**Sealed vacuum interrupter bottle, 24 kV**

**Who needs it and why**
- Makers of indoor medium-voltage breakers need one sealed switching bottle per pole. It is never opened and is replaced whole.

**Ratings (tested to IEC 62271-100)**
- 24 kV, 50 Hz, 1250 A; breaks 25 kA; carries a 63 kA peak when shut
- Withstands 50 kV for a minute and a 125 kV impulse
- Resistance when new: at most 20 microohms

**Fit in the pole**
- At most 125 mm across, 235 mm long when shut, and 4 kg
- Fixed end hangs from the upper conductor: flat face standing proud of the insulation, three M6 screws on a 35 mm circle, 10 mm engaged, 4 N m
- Moving end hangs down: current clamp of 25 mm bore, 22 mm wide; M12 drive rod, 18 mm engaged, tightened to 25 N m on site
- The breaker pulls the moving end 12 mm at up to 2 m/s and may overshoot by 1.5 mm
- Its spring holds the contacts shut with 2,400 N

**Duty and environment**
- 25,000 operations; vacuum holds for 20 years without service
- Indoors, in a pole housing, with dust and some condensation: at least 190 mm of creepage between the bottle's live ends
- Terminals may reach 115 °C
- Before fitting, it stays shut by itself with at least 50 N, moving end down
- A fitter may push or pull the moving end with 250 N in any direction

**Volume and cost**
- 20,000 a year
- Factory cost at most €90
- Processes and suppliers are open

## Design

**What the bottle has to carry**

Three loads shape the bottle: current, voltage and a moving seal. For 1250 A I allow 3.5 A/mm², so the copper needs about 357 mm². The spring's 2,400 N must run through the two stems into the upper conductor and never through the brittle envelope. At 63 kA the current tries to blow the contacts apart. If it all passes one spot of 1 mm radius in a ring of 20 mm radius, the force is 10⁻⁷ × 63,000² × ln 20, about 1,190 N. That is half the spring.

**Keeping a 25 kA arc moving**

Plain butt contacts are cheapest, but a 25 kA arc gathers in one place and melts it, even on the largest disc that the bottle could hold. Coils behind the contacts would spread the arc with an axial field. They would add two machined pieces, more joints and more resistance, and would strain the €90 aim. I choose spiral contacts: four slots make arms whose current drives the arc round the rim. The two contacts are mirror images, so facing arms drive it the same way.

Each contact is 65 across and 6.5 thick, in copper-chromium, pressed and sintered, then turned and slotted. They touch on a ring from 30 to 40 diameter, so closed current need not run out along the arms. Only a breaking test can confirm the 65.

**From the contact out to the jacket**

The vapour must not coat the insulator, so a floating arc shield surrounds the gap. I allow 9.5 from contact to shield: 65 + 19 + two 1.5 walls gives 87. The flange that carries the shield needs 91.2, the ceramic's bore is 93 and its outside 102.

The shield could be part of the outer wall, between two ceramics. With 140 of ceramic kept, its 82 length would take the bottle to about 290, past the 235 limit. So the shield goes inside, on a thin flange between two identical ceramics, each 70 long. One pressed and fired part then serves twice.

A bare plain ceramic gives only 140 of creepage. Reaching 190 would add 50 and make the bottle 260 long. A jacket over the cups' rims does it without that length: 20 across the top, 166 down and 26 across the foot, 212 in all. Filled epoxy out to 125 would weigh about 1.3 kg against 0.28 kg for silicone, and take the bottle past 4 kg; a thin epoxy skin could crack as it shrinks on the ceramic. I use liquid silicone, 4 thick over the ceramic, injected round the finished bottle.

**Steel that shrinks on ceramic**

The end cups ring the conductor, so a magnetic nickel-iron alloy, though it matches the ceramic, would heat up. Stainless 304L is non-magnetic but shrinks more. Cooling from 800 °C, the difference at the rim is about 10×10⁻⁶ × 780 × 48.6 = 0.38 mm on radius. I bore the drawn 2 mm cup to a lip 0.8 thick and 5 high, which can bend. The arc shield has the same trouble, so its flange is 0.5 copper with a free skirt.

The fixed cup has a trough 13 deep. It sinks the 24 mm terminal head, whose screw holes are drilled 16 deep, and saves 13 of overall height.

**A stem that slides but doesn't turn**

A hydroformed 316L bellows seals the motion: 50 outside, 37 inside, 12 folds, 51 long when free. It is 54.95 long when shut and 40.95 at 14 of travel, between 0.80 and 1.08 of its free length. Air acts on its mean diameter of 43.5, giving 150 N. At an estimated 9.5 N/mm the stretched bellows takes back 38 N, and the moving group weighs under 10 N. Just over 100 N is left to hold a loose bottle shut.

The stem needs a long guide. Placed below the cup, the 34 mm land would take the bottle past 235. Inside the bellows it costs almost no length: stem 28, guide tube 33.7, bellows bore 37. The guide is moulded in PBT-GF30, with its land and key broached. Vents in its bore let air out of the shortening bellows. Its top stops the stem's collar at 14, beyond the 13.5 of stroke and overshoot.

Twist would ruin the bellows, so I hold it under 1 degree. A key in the guide runs in the stem's keyway, and close screw holes keep the guide from turning. The plays add up to about 0.7 degree. A 22 spanner on the stem's flats takes the rod's 25 N m; 7 mm of flat stands clear of the screw heads, so it must be a thin one. If the spanner slips, the key bears about 2,000 N on 68 mm², roughly 30 MPa.

**Copper**

The tightest long section is the clamp seat: a 25 diameter less the M12 thread and keyway leaves 373 mm², or 3.4 A/mm². The 22 neck has 380. At each backing disc the 19.9 tip stands alone for 1.3 mm, with 311 mm² at 4 A/mm². I accept that, because the disc needs a shoulder to sit on; each spot loses about 0.1 W.

Cut from 50 bar, the moving stem would start at 2.2 kg and end at 0.6. Both stems are therefore forged, then turned and drilled.

**Smaller pieces**

Drawn stem shields cover the bellows and the getter; one tool makes both. Backing discs catch spray from the slots. Curled end shields screen the ceramics' brazed edges. The arc shield is spun, since its mouth is narrower than its body. Steel rings and discs are stamped, and turned where they must locate. I buy the getter, four M3 × 6 screws and their washers.

**Two brazes, then the jacket**

1. Spot-weld the getter into the fixed shield.
2. Braze the fixed end, the moving end, and the arc shield in its flange at 870 °C with a silver-copper-palladium filler. A keyed plug stands in the guide's place and sets the keyway to the screw holes.
3. Stack these groups with the ceramics and washers of silver-copper, and seal them near 800 °C in a vacuum furnace. Dimples 0.25 high hold each seam open for pumping until the washers melt. A whole batch is pumped at once, with no pump tube to pinch off.
4. Condition, test and silver the terminals, mould the jacket, then screw in the plastic guide, which never sees the furnace.

**Check against the brief**

- Size: met, 110 across and 210 long when shut.
- Mass: met, 3.3 kg, or about 3.4 with the 3 mm fixed cup asked for below.
- Creepage: met, 212 between the bottle's own metal. A conductor wider than the jacket cuts it to about 194, and wide conductors also shorten the air path, so withstand must be tested in the housing.
- Terminals: sizes met, except that the clamp's fit is open. The fixed face stands 2 proud with M6 threads 12 deep; the clamp seat is 23 long; the M12 thread is 20 deep. Below the seat the stem is 28 again, so the clamp must open over that. The buyer has yet to say whether it does; if not, the last 5 must be turned down to 25. The 4 N m on annealed copper threads: to be tested.
- Stroke and overshoot: 13.5 against a stop drawn at 14. The 0.5 between must cover the brazed stack's length tolerances and the guide's growth in heat. These are still to be added up; if they come to more, the guide must be shortened. The 2 m/s: to be tested.
- 2,400 N: only 8 MPa on the stems' 311 mm² tips; the slotted contacts and the blows of closing are to be tested.
- Staying shut: just over 100 N, resting on the estimated bellows rate; to be tested.
- Resistance: estimated at 15 microohms, 23 W at full current; to be tested.
- 25 kA, 63 kA, 50 kV and 125 kV: to be tested.
- 25,000 operations and 20 years of vacuum: to be tested.
- 115 °C and 25 N m: to be tested, on the plastic guide and on the stem's annealed thread.
- 250 N by hand: along the axis, the stop protects the bellows, with under 2 MPa on the guide's end and 63 N on each screw. Sideways, the fixed cup is weak in two places. On its trough floor the push gives 48 N m, or 25 N/mm round the 50 head. Over the 4.5 to the trough wall that is 83 to 166 MPa, depending on how stiffly the wall holds the floor. This is close to annealed 304L's yield, so it is to be tested, as is the moving cup's floor. The flat ring from the trough to the rim is worse: as a plate turned by a stiff centre it sees 0.54 to 0.82 × 51,400 / (47 × 2²), about 150 to 225 MPa, and yield is about 170. The fixed cup must be drawn from 3 mm sheet, which divides that by 2.25, to 100 at most, and adds about 80 g.
- Volume: the forging, drawing, moulding and batch brazing suit 20,000 a year; capacity is to be proved.
- €90: not costed; the pieces, brazes and moulding must be priced before release. Spiral contacts, forged copper, the shared ceramic and shield, and batch sealing serve it.

**A fixed cup that a fitter could bend**

The model that follows still has this cup in 2 mm. Release waits for the thicker one, as well as for the tests, the buyer's answer on the clamp, the sum of tolerances and the pricing above.

design.py (build123d, millimetres) builds the pieces and their assembly, and ends with product, the parts list, where each made piece names the folder of its shop programs. Its other words: bodies: what moves as one, the first standing still; joins: how the copies of a body hold; joints: a tree, each at 0 in the pose drawn; holds_by: the pair that keeps a setting, or hand, or load; stops: copies that meet at the end of a range; springs: their two ends; order: each copy with the way it comes from, and how far; show: about six seconds of the product at work; stands: false if it is held, hung or bolted down; mounted: what a wall, door or bench holds; set: formed after fitting; part_of: the larger machine; in_place: wound, tied or threaded where it sits; carries: the load of its use; yearly: how many are made in a year; spec: the ratings, loads, sizes and flows of such a product; tools: tool points with their payload; fills: oil, gas, sand, potting or vacuum in a vessel, not drawn.

FILE: design.py
from math import pi, radians, sin, tan

from build123d import *


# Heights above the moving stem's end
MID_Z = 125  # the joint between the ceramics
TOUCH_Z = 131  # where the contacts meet
TOP_Z = 210

# The breaker opens the contacts by GAP; the bottle's own stop lies beyond its overshoot.
GAP, OVERTRAVEL = 12, 2
STROKE = GAP + OVERTRAVEL

# Furnace-brazed joints
BRAZE_PLAY, FLANGE_PLAY = 0.1, 0.2  # on diameter
FOIL_T = 0.1
HUB_FOIL_T = 0.3  # thicker than the tip's foil, so that a contact settles on its stem's tip alone
DIMPLES, DIMPLE_D, DIMPLE_H = 36, 1.6, 0.25  # they hold the envelope open for pumping until the washers melt
WIRE_W, WIRE_H = 0.6, 1.2  # filler is drawn unmelted, as flat wire

# Envelope
CERAMIC_D, CERAMIC_BORE, CERAMIC_L, CERAMIC_CHAMFER = 102, 93, 70, 0.3
CUP_D, CUP_H, CUP_T, CUP_R = 98, 11, 2, 3
TROUGH_D, TROUGH_DEPTH = 59, 13
LIP_T, LIP_H = 0.8, 5  # the cups' thin lip gives as they shrink more than the ceramic
JACKET_D, JACKET_L, JACKET_R = 110, 166, 0.5
JACKET_TOP_HOLE = 70  # the mould shuts on the cup's flat
JACKET_FOOT_HOLE = 58

# Shields
ARC_D, ARC_L, ARC_STRAIGHT, ARC_MOUTH, ARC_T, ARC_R = 87, 82, 66, 77, 1.5, 9
ARC_SEAT_D = 86.2  # turned true for the flange's bore
FLANGE_T, FLANGE_H, FLANGE_R, SKIRT_D = 0.5, 7, 1, 91.2
END_D, END_H, END_T, CURL_R, CURL_ANGLE = 88, 24, 0.6, 2, 180
SHIELD_D, SHIELD_H, SHIELD_T, SHIELD_R = 58, 27, 0.8, 4
DISC_D, DISC_T, DISC_R = 60, 1, 0.4

# Contacts
CONTACT_D, CONTACT_T, RIM_T, RIM_R = 65, 6.5, 4.5, 1.5
LAND_D, RECESS_D, RECESS_FLOOR_D, RECESS_DEPTH = 40, 30, 26, 1.5
HUB_D = 26
ARMS = 4
SLOT_W, SLOT_R, SLOT_CENTRE = 4, 28, (13, 0.5)
SLOT_FROM, SLOT_TIP, SLOT_TO = 195, 268, 282  # degrees about the slot's centre
HEEL_R, HEEL_ANGLE, TIP_CUT_L = 14, 38, 6

# Both stems: diameters, then distances from where the contacts meet
TIP_D, NECK_D, SEAT_D, EDGE = 20, 22, 27, 0.5  # tip
TIP_AT = CONTACT_T + FOIL_T
DISC_AT, SEAT_AT, SHIELD_AT = 15.5, 25.5, 27
COLLAR_AT = SHIELD_AT + SHIELD_T
COLLAR_TO, FIXED_COLLAR_D = 31, 33

# Fixed terminal: three M6 (ISO 261) on a 35 circle, for 4 N m in the annealed copper
HEAD_D, SPIGOT_D, HEAD_L = 50, 46, 24
BOLTS, BOLT_CIRCLE, BOLT_START, BOLT_D, BOLT_PITCH, BOLT_SINK = 3, 35, 70, 6, 1, 8.5
BOLT_DEPTH, BOLT_DRILL_DEPTH = 12, 16

# Moving terminal: a seat for the current clamp, and M12 (ISO 261) for the drive rod, for 25 N m
STEM_D, CLAMP_D, CLAMP_FROM, CLAMP_TO = 28, 25, 5, 28
ROD_D, ROD_PITCH, ROD_DRILL, ROD_DEPTH, ROD_DRILL_DEPTH, ROD_SINK = 12, 1.75, 10.2, 20, 26, 13
KEYWAY_W, KEYWAY_DEPTH, KEYWAY_L = 6, 2.5, 92
FLATS, FLATS_FROM, FLATS_L = 22, 29, 9  # a 22 spanner (ISO 691) holds the stem while the rod is tightened

# Bellows
BELLOWS_D, FOLDS = 50, 12
BELLOWS_BORE, BELLOWS_PLY, BELLOWS_FREE = 37, 0.13, 51
SOCKET_DEPTH, END_RING_D = 0.8, 53  # a socket centres each cuff, and laps it on its rim and its end

# Guide
RING_D, RING_BORE, RING_T = 54, 34, 2.8
GUIDE_FLANGE_D, GUIDE_FLANGE_T, KEY_TOP, RELIEF_D, DRAFT = 50, 2.3, 32, 28.8, 0.5
LEAD_ANGLE, KEY_NOSE = 30, 3
GUIDE_PLAY, KEY_PLAY, MOULDED_PLAY = 0.1, 0.1, 0.3  # the first two are broached
VENTS, VENT_START, VENT_W, VENT_DEPTH = 3, 30, 5, 0.8
SCREWS, SCREW_CIRCLE, SCREW_START, SCREW_D, SCREW_L = 4, 40, 45, 3, 6
SCREW_HOLE_W, SCREW_HOLE_L = 3.2, 3.6  # close across (ISO 273 fine), longer radially for shrinkage and heat
SCREW_HEAD_D, SCREW_HEAD_H, SCREW_KEY = 5.7, 1.65, 2
WASHER_D, WASHER_BORE, WASHER_T = 7, 3.2, 0.5

GETTER_D, GETTER_BORE, GETTER_T = 47, 39, 0.4

# Worked out
HUB_H = DISC_AT - DISC_T - HUB_FOIL_T - CONTACT_T
LEDGE_T = CUP_T - SOCKET_DEPTH  # under a cuff; the spigot in it is as high
CERAMIC_AT = FLANGE_T / 2 + FOIL_T  # from MID_Z, as are the next two
RIM_AT = CERAMIC_AT + CERAMIC_L + FOIL_T
CUP_AT = RIM_AT + CUP_H
HEAD_AT = MID_Z + CUP_AT - TROUGH_DEPTH + FOIL_T - TOUCH_Z  # from TOUCH_Z, as is the next
TOP_AT = TOP_Z - TOUCH_Z
FLOOR_Z = MID_Z - CUP_AT  # the moving cup's underside
END_RING_Z = TOUCH_Z - COLLAR_TO + LEDGE_T - FOIL_T  # the top of the bellows' end ring
BELLOWS_Z = FLOOR_Z + LEDGE_T + FOIL_T
BELLOWS_L = END_RING_Z - LEDGE_T - FOIL_T - BELLOWS_Z
GUIDE_Z = FLOOR_Z - FOIL_T - RING_T
GUIDE_L = TOUCH_Z - COLLAR_TO - STROKE - GUIDE_Z  # its top stops the stem's collar
STEM_BRAZE_D, END_BRAZE_D, FLANGE_BRAZE_D = SEAT_D + WIRE_W, END_D - 2 * END_T - WIRE_W, ARC_D + WIRE_W
FLANGE_BORE = ARC_SEAT_D + FLANGE_PLAY
SHOULDER_AT = 1.5 * FLANGE_T - FLANGE_H  # from MID_Z: the arc shield and its braze ring rest on the skirt's foot

# Middle lines (r, z) of the cups' floors, from the hole outward
TROUGH_R, TROUGH_Z = (TROUGH_D + CUP_T) / 2, TROUGH_DEPTH + CUP_T / 2
FIXED_FLOOR = [(SPIGOT_D / 2, TROUGH_Z), (TROUGH_R, TROUGH_Z), (TROUGH_R, CUP_T / 2)]
MOVING_FLOOR = [(SPIGOT_D / 2, CUP_T / 2)]

# Turned steps as (diameter, from, to)
ELECTRODE_STEPS = [
    (TIP_D - BRAZE_PLAY, TIP_AT, DISC_AT),
    (NECK_D, DISC_AT, SEAT_AT),
    (SEAT_D - BRAZE_PLAY, SEAT_AT, COLLAR_AT),
    (FIXED_COLLAR_D, COLLAR_AT, COLLAR_TO),
    (SEAT_D, COLLAR_TO, TOP_AT - HEAD_L),
    (SPIGOT_D - BRAZE_PLAY, TOP_AT - HEAD_L, HEAD_AT),
    (HEAD_D, HEAD_AT, TOP_AT),
]
STEM_STEPS = [
    (STEM_D, 0, CLAMP_FROM),
    (CLAMP_D, CLAMP_FROM, CLAMP_TO),
    (STEM_D, CLAMP_TO, TOUCH_Z - COLLAR_TO),
    (SPIGOT_D - BRAZE_PLAY, TOUCH_Z - COLLAR_TO, END_RING_Z + FOIL_T),
    (BELLOWS_D, END_RING_Z + FOIL_T, TOUCH_Z - COLLAR_AT),
    *[(d, TOUCH_Z - end, TOUCH_Z - start) for d, start, end in ELECTRODE_STEPS[2::-1]],
]

UP = (Align.CENTER, Align.CENTER, Align.MIN)


def drawn_wall(corners, thickness, inside_radius):
    """Half section of a drawn piece, from the corners (r, z) of its middle line."""
    with BuildSketch(Plane.XZ) as section:
        with BuildLine():
            FilletPolyline(*corners, radius=inside_radius + thickness / 2)
        trace(line_width=thickness)
    return section.sketch


def make_fixed_electrode():
    """Origin where the contacts meet."""
    with BuildPart() as electrode:
        for d, start, end in ELECTRODE_STEPS:
            with Locations((0, 0, start)):
                Cylinder(d / 2, end - start, align=UP)
        for z in (TIP_AT, SEAT_AT, TOP_AT - HEAD_L, TOP_AT):
            chamfer(electrode.edges().filter_by_position(Axis.Z, z - 0.01, z + 0.01).sort_by(SortBy.RADIUS)[-1], EDGE)
        with Locations((0, 0, TOP_AT)), PolarLocations(BOLT_CIRCLE / 2, BOLTS, BOLT_START):
            CounterSinkHole(BOLT_D / 2, BOLT_SINK / 2, BOLT_DEPTH, 90)
            Hole((BOLT_D - BOLT_PITCH) / 2, BOLT_DRILL_DEPTH)
    return electrode.part


def make_moving_stem():
    with BuildPart() as stem:
        for d, start, end in STEM_STEPS:
            with Locations((0, 0, start)):
                Cylinder(d / 2, end - start, align=UP)
        for z in (0, CLAMP_TO, TOUCH_Z - COLLAR_AT, TOUCH_Z - SEAT_AT, TOUCH_Z - TIP_AT):
            chamfer(stem.edges().filter_by_position(Axis.Z, z - 0.01, z + 0.01).sort_by(SortBy.RADIUS)[-1], EDGE)
        with Locations(Rot(X=180)):
            CounterSinkHole(ROD_D / 2, ROD_SINK / 2, ROD_DEPTH, 90)
            Hole(ROD_DRILL / 2, ROD_DRILL_DEPTH)
        # The keyway is open at the stem's end, so that the guide goes on after brazing.
        with BuildSketch(Plane.ZX.offset(STEM_D / 2 - KEYWAY_DEPTH)):
            SlotOverall(2 * KEYWAY_L, KEYWAY_W)
        extrude(amount=KEYWAY_W, mode=Mode.SUBTRACT)
        with BuildSketch(Plane.XY.offset(FLATS_FROM)):
            with PolarLocations(FLATS / 2, 2):
                Rectangle(STEM_D, STEM_D, align=(Align.MIN, Align.CENTER))
        extrude(amount=FLATS_L, mode=Mode.SUBTRACT)
    return stem.part


def slot_path():
    """Middle lines of a slot: the spiral, the bend round the next arm's heel, and the cut that blunts the arm's tip."""
    with BuildLine():
        spiral = CenterArc(SLOT_CENTRE, SLOT_R, SLOT_FROM, SLOT_TO - SLOT_FROM)
        heel = JernArc(spiral @ 1, spiral % 1, HEEL_R, HEEL_ANGLE)
        tip = PolarLine(spiral @ ((SLOT_TIP - SLOT_FROM) / (SLOT_TO - SLOT_FROM)), TIP_CUT_L, SLOT_TIP)
    return spiral, heel, tip


def make_fixed_contact():
    """The ring that touches lies on z = 0; the stem's socket is on top."""
    path = slot_path()
    with BuildPart() as contact:
        with BuildSketch(Plane.XZ) as section:
            Polygon((0, RECESS_DEPTH), (RECESS_FLOOR_D / 2, RECESS_DEPTH), (RECESS_D / 2, 0), (LAND_D / 2, 0),
                    (CONTACT_D / 2, CONTACT_T - RIM_T), (CONTACT_D / 2, CONTACT_T), (0, CONTACT_T), align=None)
            fillet(section.vertices().group_by(Axis.X)[-1], RIM_R)
        revolve(axis=Axis.Z)
        with BuildSketch(Plane.XY.offset(CONTACT_T)):
            Circle(HUB_D / 2)
            Circle(TIP_D / 2, mode=Mode.SUBTRACT)
        extrude(amount=HUB_H)
        with BuildSketch():
            with PolarLocations(0, ARMS):
                for line in path:
                    SlotArc(line, SLOT_W)
        extrude(amount=CONTACT_T, mode=Mode.SUBTRACT)
    return contact.part


def make_moving_contact():
    """The other hand, so that facing arms drive the arc the same way round."""
    with BuildPart() as contact:
        mirror(make_fixed_contact(), Plane.XY)
    return contact.part


def make_ring(d, bore, thickness):
    with BuildPart() as ring:
        with BuildSketch():
            Circle(d / 2)
            Circle(bore / 2, mode=Mode.SUBTRACT)
        extrude(amount=thickness)
    return ring.part


def make_backing_disc():
    with BuildPart() as disc:
        add(make_ring(DISC_D, TIP_D, DISC_T))
        fillet(disc.edges().filter_by(GeomType.CIRCLE).group_by(SortBy.RADIUS)[-1], DISC_R)
    return disc.part


def make_ceramic():
    with BuildPart() as ceramic:
        Cylinder(CERAMIC_D / 2, CERAMIC_L, align=UP)
        Hole(CERAMIC_BORE / 2)
        chamfer(ceramic.edges().filter_by(GeomType.CIRCLE), CERAMIC_CHAMFER)
    return ceramic.part


def make_drawn_cup(floor):
    """Outer face on z = 0, rim up. The cups ring the conductor, so they are non-magnetic."""
    rim = (CUP_D - CUP_T) / 2
    with BuildPart() as cup:
        revolve(drawn_wall([*floor, (rim, CUP_T / 2), (rim, CUP_H)], CUP_T, CUP_R), Axis.Z)
    return cup.part


def with_lip(drawn_cup):
    """The cup, with its rim bored to a lip that stands on the middle of the ceramic's end."""
    lip, root = CUP_D / 2 - LIP_T, CUP_H - LIP_H
    with BuildPart() as cup:
        add(drawn_cup)
        with BuildSketch(Plane.XZ):
            Polygon((lip - CUP_T, root - CUP_T), (lip, root), (lip, CUP_H), (lip - CUP_T, CUP_H), align=None)
        revolve(axis=Axis.Z, mode=Mode.SUBTRACT)
    return cup.part


def with_socket(plate):
    """The plate, with a socket for a cuff of the bellows round its hole."""
    with BuildPart() as seat:
        add(plate)
        with Locations((0, 0, LEDGE_T)):
            Cylinder((BELLOWS_D + BRAZE_PLAY) / 2, CUP_T, align=UP, mode=Mode.SUBTRACT)
    return seat.part


def make_fixed_seal_cup():
    return with_lip(make_drawn_cup(FIXED_FLOOR))


def make_moving_seal_cup():
    return with_socket(with_lip(make_drawn_cup(MOVING_FLOOR)))


def make_bellows_end_ring():
    return with_socket(make_ring(END_RING_D, SPIGOT_D, CUP_T))


def make_stem_shield():
    """Serves as fixed shield and as bellows shield."""
    mid, rim = SHIELD_T / 2, (SHIELD_D - SHIELD_T) / 2
    with BuildPart() as shield:
        revolve(drawn_wall([(SEAT_D / 2, mid), (rim, mid), (rim, SHIELD_H)], SHIELD_T, SHIELD_R), Axis.Z)
    return shield.part


def make_shield_flange():
    """The skirt stands clear of shield and ceramic, and bends as the shield shrinks after brazing."""
    skirt, foot = (SKIRT_D - FLANGE_T) / 2, FLANGE_T - FLANGE_H
    corners = [(FLANGE_BORE / 2, foot), (skirt, foot), (skirt, 0), (CERAMIC_D / 2, 0)]
    with BuildPart() as flange:
        revolve(drawn_wall(corners, FLANGE_T, FLANGE_R), Axis.Z)
    return flange.part


def make_end_shield():
    """Stands on z = 0, centred by the cup's corner; its free edge is curled inward to ease the field."""
    r = (END_D - END_T) / 2
    with BuildPart() as shield:
        with BuildSketch(Plane.XZ):
            with BuildLine():
                wall = Line((r, 0), (r, END_H - CURL_R - END_T / 2))
                JernArc(wall @ 1, wall % 1, CURL_R, CURL_ANGLE)
            trace(line_width=END_T)
        revolve(axis=Axis.Z)
    return shield.part


def make_arc_shield():
    """Catches the arc's vapour, and floats between the terminals' voltages."""
    r, z = (ARC_D - ARC_T) / 2, (ARC_STRAIGHT + ARC_T) / 2 + ARC_R
    with BuildPart() as shield:
        revolve(drawn_wall([(0, -z), (r, -z), (r, z), (0, z)], ARC_T, ARC_R), Axis.Z)
        Cylinder(ARC_D, ARC_L, mode=Mode.INTERSECT)
        Hole(ARC_MOUTH / 2)
        lips = shield.edges().filter_by(GeomType.CIRCLE).filter_by(lambda e: abs(e.radius - ARC_MOUTH / 2) < 0.01).sort_by(Axis.Z)
        fillet([lips[0], lips[-1]], EDGE)
        with BuildSketch(Plane.XY.offset(SHOULDER_AT)):
            Circle(ARC_D)
            Circle(ARC_SEAT_D / 2, mode=Mode.SUBTRACT)
        extrude(amount=-ARC_L, mode=Mode.SUBTRACT)
    return shield.part


def make_bellows():
    """Air inside, vacuum outside. Hydroformed; each end is a short, turned-in cuff at the outer diameter."""
    return make_ring(BELLOWS_D, BELLOWS_BORE, BELLOWS_L)  # the room that its folds and cuffs fill


def make_braze_washer():
    """As it lies once its dimples have melted down."""
    return make_ring(CERAMIC_D, CERAMIC_BORE, FOIL_T)


def make_seal_foil():
    """Filler for each spigot's shoulder and each cuff of the bellows."""
    return make_ring(BELLOWS_D, SPIGOT_D, FOIL_T)


def make_hub_foil():
    return make_ring(HUB_D, TIP_D, HUB_FOIL_T)


def make_tip_foil():
    with BuildPart() as foil:
        Cylinder(TIP_D / 2 - EDGE, FOIL_T, align=UP)
    return foil.part


def make_braze_ring(mean_d):
    return make_ring(mean_d + WIRE_W, mean_d - WIRE_W, WIRE_H)


def make_stem_braze_ring():
    return make_braze_ring(STEM_BRAZE_D)


def make_end_braze_ring():
    return make_braze_ring(END_BRAZE_D)


def make_flange_braze_ring():
    return make_braze_ring(FLANGE_BRAZE_D)


def make_guide_ring():
    """Its spigot centres it in the moving cup."""
    with BuildPart() as ring:
        Cylinder(RING_D / 2, RING_T, align=UP)
        Cylinder((SPIGOT_D - BRAZE_PLAY) / 2, RING_T + LEDGE_T, align=UP)
        Hole(RING_BORE / 2)
        with PolarLocations(SCREW_CIRCLE / 2, SCREWS, SCREW_START):
            Hole(SCREW_D / 2)
    return ring.part


def make_guide_bore(stock=0, draft=0):
    """A keyed land with a lead-in and a relief above it, and vents for the air in the bellows. As moulded, the land has stock and draft."""
    slope, land = tan(radians(LEAD_ANGLE)), (STEM_D + GUIDE_PLAY) / 2 - stock
    waist_z, lead = KEY_TOP - stock / slope, (RELIEF_D / 2 - land) / slope
    waist, down, up = Plane.XY.offset(waist_z), -waist_z - GUIDE_FLANGE_T, GUIDE_L - waist_z
    with BuildPart() as bore:
        for amount, taper in ((down, draft), (lead, LEAD_ANGLE)):
            with BuildSketch(waist):
                Circle(land)
            extrude(amount=amount, taper=-taper)
        with BuildSketch(waist.offset(lead)):
            Circle(RELIEF_D / 2)
        extrude(amount=up - lead, taper=-DRAFT)
        for amount, taper in ((down, draft), (KEY_TOP + KEY_NOSE - waist_z, LEAD_ANGLE)):
            with BuildSketch(waist):
                with Locations((0, STEM_D / 2 - KEYWAY_DEPTH + 2 * GUIDE_PLAY - stock)):
                    Rectangle(KEYWAY_W - KEY_PLAY + 2 * stock, KEYWAY_W + 2 * stock, align=(Align.CENTER, Align.MIN))
            extrude(amount=amount, taper=taper, mode=Mode.SUBTRACT)
        for amount in (up, down):
            with BuildSketch(waist):
                with PolarLocations(STEM_D / 2 + VENT_DEPTH, VENTS, VENT_START):
                    Rectangle(VENT_W, VENT_W, align=(Align.MAX, Align.CENTER))
            extrude(amount=amount, taper=-DRAFT)
    return bore.part


def make_guide_bush(stock=0, draft=0):
    """The flange's seat lies on z = 0. The key keeps the stem from twisting the bellows, and the screws' shanks keep the bush from turning."""
    with BuildPart() as guide:
        with BuildSketch():
            Circle(GUIDE_FLANGE_D / 2)
            with PolarLocations(SCREW_CIRCLE / 2, SCREWS, SCREW_START):
                SlotOverall(SCREW_HOLE_L, SCREW_HOLE_W, mode=Mode.SUBTRACT)
        extrude(amount=-GUIDE_FLANGE_T)
        with BuildSketch():
            Circle((RING_BORE - MOULDED_PLAY) / 2)
        extrude(amount=GUIDE_L, taper=DRAFT)
        add(make_guide_bore(stock, draft), mode=Mode.SUBTRACT)
    return guide.part


def make_jacket():
    """Origin at the joint between the ceramics."""
    with BuildPart() as jacket:
        Cylinder(JACKET_D / 2, JACKET_L)
        fillet(jacket.edges().filter_by(GeomType.CIRCLE), JACKET_R)
        with BuildPart(mode=Mode.SUBTRACT) as bottle:
            Cylinder(CUP_D / 2, 2 * CUP_AT)
            fillet(bottle.edges().filter_by(GeomType.CIRCLE), CUP_R + CUP_T)
            Cylinder(CERAMIC_D / 2, 2 * RIM_AT)
        Cylinder(JACKET_TOP_HOLE / 2, JACKET_L, align=UP, mode=Mode.SUBTRACT)
        Hole(JACKET_FOOT_HOLE / 2)
    return jacket.part


def make_getter():
    return make_ring(GETTER_D, GETTER_BORE, GETTER_T)


def make_washer():
    return make_ring(WASHER_D, WASHER_BORE, WASHER_T)


def make_screw():
    with BuildPart() as screw:
        Cylinder(SCREW_HEAD_D / 2, SCREW_HEAD_H, align=UP)
        fillet(screw.edges().sort_by(Axis.Z)[-1], 0.8 * SCREW_HEAD_H)
        with Locations((0, 0, -SCREW_L)):
            Cylinder(SCREW_D / 2, SCREW_L, align=UP)
        with BuildSketch(Plane.XY.offset(SCREW_HEAD_H)):
            RegularPolygon(SCREW_KEY / 2, 6, major_radius=False)
        extrude(amount=-SCREW_HEAD_H / 2, mode=Mode.SUBTRACT)
    return screw.part


FLIP = Rot(X=180)
HALVES = [Pos(Z=MID_Z), Pos(Z=MID_Z) * FLIP]  # the envelope's fixed half, then its moving half
SIDES = [Pos(Z=TOUCH_Z), Pos(Z=TOUCH_Z) * FLIP]  # the fixed stem, then the moving stem
ENDS = [Pos(Z=FLOOR_Z), Pos(Z=END_RING_Z) * FLIP]  # the plates at the bellows' foot and top
SCREW_PLACES = PolarLocations(SCREW_CIRCLE / 2, SCREWS, SCREW_START).locations

if __name__ == "__main__":
    assembly = Compound(children=[
        SIDES[0] * make_fixed_electrode(),  # Fixed electrode-1
        make_moving_stem(),  # Moving stem-1
        Pos(Z=TOUCH_Z) * make_fixed_contact(),  # Fixed contact-1
        Pos(Z=TOUCH_Z) * make_moving_contact(),  # Moving contact-1
        *[side * Pos(Z=CONTACT_T) * make_tip_foil() for side in SIDES],  # Tip foil
        *[side * Pos(Z=CONTACT_T + HUB_H) * make_hub_foil() for side in SIDES],  # Hub foil
        *[side * Pos(Z=DISC_AT - DISC_T) * make_backing_disc() for side in SIDES],  # Backing disc
        *[side * Pos(Z=SHIELD_AT) * make_stem_shield() for side in SIDES],  # Stem shield
        *[side * Pos(Z=SHIELD_AT - WIRE_H) * make_stem_braze_ring() for side in SIDES],  # Stem braze ring
        SIDES[0] * Pos(Z=COLLAR_AT) * make_getter(),  # Getter-1
        HALVES[0] * Pos(Z=CUP_AT) * FLIP * make_fixed_seal_cup(),  # Fixed seal cup-1
        HALVES[1] * Pos(Z=CUP_AT) * FLIP * make_moving_seal_cup(),  # Moving seal cup-1
        *[half * Pos(Z=CUP_AT - CUP_T) * FLIP * make_end_shield() for half in HALVES],  # End shield
        *[half * Pos(Z=CUP_AT - CUP_T - WIRE_H) * make_end_braze_ring() for half in HALVES],  # End braze ring
        *[half * Pos(Z=CERAMIC_AT) * make_ceramic() for half in HALVES],  # Ceramic
        *[half * Pos(Z=z - FOIL_T) * make_braze_washer() for half in HALVES for z in (CERAMIC_AT, RIM_AT)],  # Braze washer
        Pos(Z=MID_Z) * make_shield_flange(),  # Shield flange-1
        Pos(Z=MID_Z) * make_arc_shield(),  # Arc shield-1
        Pos(Z=MID_Z + SHOULDER_AT) * make_flange_braze_ring(),  # Flange braze ring-1
        Pos(Z=BELLOWS_Z) * make_bellows(),  # Bellows-1
        ENDS[1] * make_bellows_end_ring(),  # Bellows end ring-1
        *[end * Pos(Z=z) * make_seal_foil() for end in ENDS for z in (-FOIL_T, LEDGE_T)],  # Seal foil
        SIDES[0] * Pos(Z=HEAD_AT - FOIL_T) * make_seal_foil(),  # Seal foil-5
        Pos(Z=MID_Z) * make_jacket(),  # Jacket-1
        Pos(Z=GUIDE_Z) * make_guide_ring(),  # Guide ring-1
        Pos(Z=GUIDE_Z) * make_guide_bush(),  # Guide bush-1
        *[place * Pos(Z=GUIDE_Z - GUIDE_FLANGE_T - WASHER_T) * make_washer() for place in SCREW_PLACES],  # Washer
        *[place * Pos(Z=GUIDE_Z - GUIDE_FLANGE_T - WASHER_T) * FLIP * make_screw() for place in SCREW_PLACES],  # Screw
    ])

# The fixed end is brazed contact up, as is the moving end.
# Rings and foils braze the three groups at 870 C, and wet bare stainless; the washers then seal the bottle at 800 C.
GROUP_ALLOY, SEALING_ALLOY = "Ag58Cu32Pd10", "Ag72Cu28"
FILLER = "fine silver"
CONTACT_FORCE, HAND_FORCE = 2400, 250  # newtons: the breaker's contact spring, and a fitter's hand on the stem
# Each braze ring melts into both pieces of its corner, and is listed with the one that it hugs
BRAZED = {
    "Fixed electrode-1": ["Fixed seal cup-1", "Stem shield-1", "Stem braze ring-1", "Backing disc-1", "Fixed contact-1"],
    "Moving stem-1": ["Bellows end ring-1", "Stem shield-2", "Stem braze ring-2", "Backing disc-2", "Moving contact-1"],
    "Fixed seal cup-1": ["End shield-1", "Braze washer-2"],
    "Moving seal cup-1": ["End shield-2", "Braze washer-4", "Guide ring-1", "Bellows-1"],
    "Seal foil-1": ["Guide ring-1", "Moving seal cup-1"],
    "Seal foil-2": ["Moving seal cup-1", "Bellows-1"],
    "Seal foil-3": ["Moving stem-1", "Bellows end ring-1"],
    "Seal foil-4": ["Bellows end ring-1"],
    "Seal foil-5": ["Fixed electrode-1", "Fixed seal cup-1"],
    "Tip foil-1": ["Fixed contact-1", "Fixed electrode-1"],
    "Tip foil-2": ["Moving contact-1", "Moving stem-1"],
    "Hub foil-1": ["Fixed contact-1", "Backing disc-1"],
    "Hub foil-2": ["Moving contact-1", "Backing disc-2"],
    "End shield-1": ["End braze ring-1"],
    "End shield-2": ["End braze ring-2"],
    "Arc shield-1": ["Flange braze ring-1"],
    "Shield flange-1": ["Arc shield-1", "Braze washer-1", "Braze washer-3"],
    "Ceramic-1": ["Braze washer-1", "Braze washer-2"],
    "Ceramic-2": ["Braze washer-3", "Braze washer-4"],
}
JACKETED = ["Ceramic-1", "Ceramic-2", "Fixed seal cup-1", "Moving seal cup-1", "Shield flange-1"]


def put(way, *copies):
    """One step a copy, along the axis: from above (1) or from below (-1)."""
    return [{"put": [copy], "from": [0, 0, way], "travel": TOP_Z} for copy in copies]


product = {
    "name": "Vacuum interrupter 24 kV 1250 A 25 kA",
    "yearly": 20000,
    "part_of": "vacuum circuit breaker",
    "stands": False,
    "mounted": ["Fixed electrode-1"],
    "pieces": {
        "Fixed electrode": {"folder": "fixed_electrode", "material": "copper OFHC", "finish": "copper"},
        "Moving stem": {"folder": "moving_stem", "material": "copper OFHC", "finish": "copper"},
        "Fixed contact": {"folder": "fixed_contact", "material": "copper-chromium contact", "finish": "copper"},
        "Moving contact": {"folder": "moving_contact", "material": "copper-chromium contact", "finish": "copper"},
        "Backing disc": {"folder": "backing_disc", "material": "stainless steel 304L", "finish": "stainless steel"},
        "Stem shield": {"folder": "stem_shield", "material": "stainless steel 304L", "finish": "stainless steel"},
        "End shield": {"folder": "end_shield", "material": "stainless steel 304L", "finish": "stainless steel"},
        "Arc shield": {"folder": "arc_shield", "material": "stainless steel 304L", "finish": "stainless steel"},
        "Shield flange": {"folder": "shield_flange", "material": "copper OFHC", "finish": "copper"},
        "Fixed seal cup": {"folder": "fixed_seal_cup", "material": "stainless steel 304L", "finish": "nickel"},
        "Moving seal cup": {"folder": "moving_seal_cup", "material": "stainless steel 304L", "finish": "nickel"},
        "Ceramic": {"folder": "ceramic", "material": "ceramic Al2O3", "finish": "white ceramic"},
        "Bellows": {"folder": "bellows", "material": "stainless steel 316L", "finish": "stainless steel"},
        "Bellows end ring": {"folder": "bellows_end_ring", "material": "stainless steel 304L", "finish": "nickel"},
        "Braze washer": {"folder": "braze_washer", "material": FILLER, "finish": "silver", "set": True},
        "Seal foil": {"folder": "seal_foil", "material": FILLER, "finish": "silver"},
        "Tip foil": {"folder": "tip_foil", "material": FILLER, "finish": "silver"},
        "Hub foil": {"folder": "hub_foil", "material": FILLER, "finish": "silver"},
        "Stem braze ring": {"folder": "stem_braze_ring", "material": FILLER, "finish": "silver"},
        "End braze ring": {"folder": "end_braze_ring", "material": FILLER, "finish": "silver"},
        "Flange braze ring": {"folder": "flange_braze_ring", "material": FILLER, "finish": "silver"},
        "Guide ring": {"folder": "guide_ring", "material": "stainless steel 304L", "finish": "stainless steel"},
        "Guide bush": {"folder": "guide_bush", "material": "PBT-GF30 V0", "finish": "#b9a888 plastic"},
        "Jacket": {"folder": "jacket", "material": "silicone LSR", "finish": "#b0b484 rubber"},
        "Getter": {"bought": "getter ring 47 x 39 x 0.4, Zr-V-Fe on stainless strip", "material": "stainless steel 304", "finish": "dark grey", "grams": 2},
        "Washer": {"bought": "ISO7089 M3"},
        "Screw": {"bought": "ISO7380 M3x6", "finish": "zinc steel"},
    },
    "bodies": {
        "bottle": ["Fixed electrode-1"],
        "stem": ["Moving stem-1", "Moving contact-1", "Backing disc-2", "Stem shield-2", "Stem braze ring-2",
                 "Tip foil-2", "Hub foil-2", "Bellows end ring-1", "Seal foil-3", "Seal foil-4"],
    },
    "joins": [
        *[[one, other, "braze"] for one, others in BRAZED.items() for other in others],
        ["Getter-1", "Stem shield-1", "weld"],  # spot welds
        *[[f"Screw-{n + 1}", "Guide ring-1", "glue"] for n in range(SCREWS)],  # threadlocker
        *[["Jacket-1", insert, "overmould"] for insert in JACKETED],
    ],
    # Air pressure in the bellows holds the contacts shut until the breaker pulls the stem.
    "joints": [{"name": "open", "type": "slide", "on": "bottle", "moves": "stem", "at": [0, 0, GUIDE_Z + GUIDE_L / 2],
                "axis": [0, 0, -1], "range": [0, STROKE], "holds_by": "load"}],
    "stops": [
        {"joint": "open", "at": 0, "between": ["Moving contact-1", "Fixed contact-1"]},
        {"joint": "open", "at": STROKE, "between": ["Moving stem-1", "Guide bush-1"]},
    ],
    # The bellows is stretched when shut, so it pulls against that pressure, and is squeezed when open.
    "springs": [{"copy": "Bellows-1", "from": ["bottle", [0, 0, BELLOWS_Z]], "to": ["stem", [0, 0, BELLOWS_Z + BELLOWS_L]]}],
    "fills": [{"in": "Ceramic-2", "of": "vacuum", "litres": 0.8}],
    "carries": [{"on": ["Moving stem-1"], "newtons": CONTACT_FORCE, "way": [0, 0, 1]}],
    "order": [
        {"group": "fixed shield", "steps": put(1, "Stem shield-1", "Getter-1")},
        {"group": "fixed end", "steps": put(-1, "Fixed electrode-1", "Seal foil-5", "Fixed seal cup-1", "End braze ring-1", "End shield-1",
                                            "@fixed shield", "Stem braze ring-1", "Backing disc-1", "Hub foil-1", "Tip foil-1", "Fixed contact-1")},
        {"group": "middle", "steps": put(1, "Shield flange-1", "Arc shield-1", "Flange braze ring-1")},
        # In the furnace a keyed plug takes the bush's place: it carries the stem, centred in the guide ring and turned to its holes.
        {"group": "moving end", "steps": put(1, "Guide ring-1", "Seal foil-1", "Moving seal cup-1", "End braze ring-2", "End shield-2",
                                             "Seal foil-2", "Bellows-1", "Seal foil-4", "Bellows end ring-1", "Seal foil-3", "Moving stem-1",
                                             "Stem shield-2", "Stem braze ring-2", "Backing disc-2", "Hub foil-2", "Tip foil-2", "Moving contact-1")},
        # The sealing jig centres cups, ceramics and flange by their outsides, and lines up the contacts' slots.
        *put(1, "@moving end", "Braze washer-4", "Ceramic-2", "Braze washer-3", "@middle",
             "Braze washer-1", "Ceramic-1", "Braze washer-2", "@fixed end"),
        {"put": ["Jacket-1"], "in_place": "poured"},  # injected round the primed bottle in a shut mould
        *put(-1, "Guide bush-1", *[f"{name}-{n + 1}" for name in ("Washer", "Screw") for n in range(SCREWS)]),
    ],
    "show": [{"move": {"open": gap}, "seconds": 1.5} for gap in (GAP, 0, GAP, 0)],
    "spec": {
        "volts": 24000, "amps": 1250, "hz": 50, "ka": 25, "bil_kv": 125, "watts_lost": 23,
        "size": [JACKET_D, JACKET_D, TOP_Z], "grams": 3300,
        "mates": [["Fixed electrode-1", f"PCD {BOLT_CIRCLE}"], ["Fixed electrode-1", f"holes {BOLT_CIRCLE * sin(pi / BOLTS):.1f}"],
                  ["Fixed electrode-1", f"M{BOLT_D}"], ["Moving stem-1", f"M{ROD_D}"]],
        "loads": [{"on": "Moving stem-1", "newtons": CONTACT_FORCE, "way": [0, 0, 1], "at": [0, 0, 0]},
                  {"on": "Moving stem-1", "newtons": HAND_FORCE, "way": [1, 0, 0], "at": [0, 0, 0]},
                  {"joint": "open", "newtons": HAND_FORCE}],
        "swap": {"pull": [0, 0, -1], "grip": "Jacket-1", "live": False, "tools": True},
    },
}
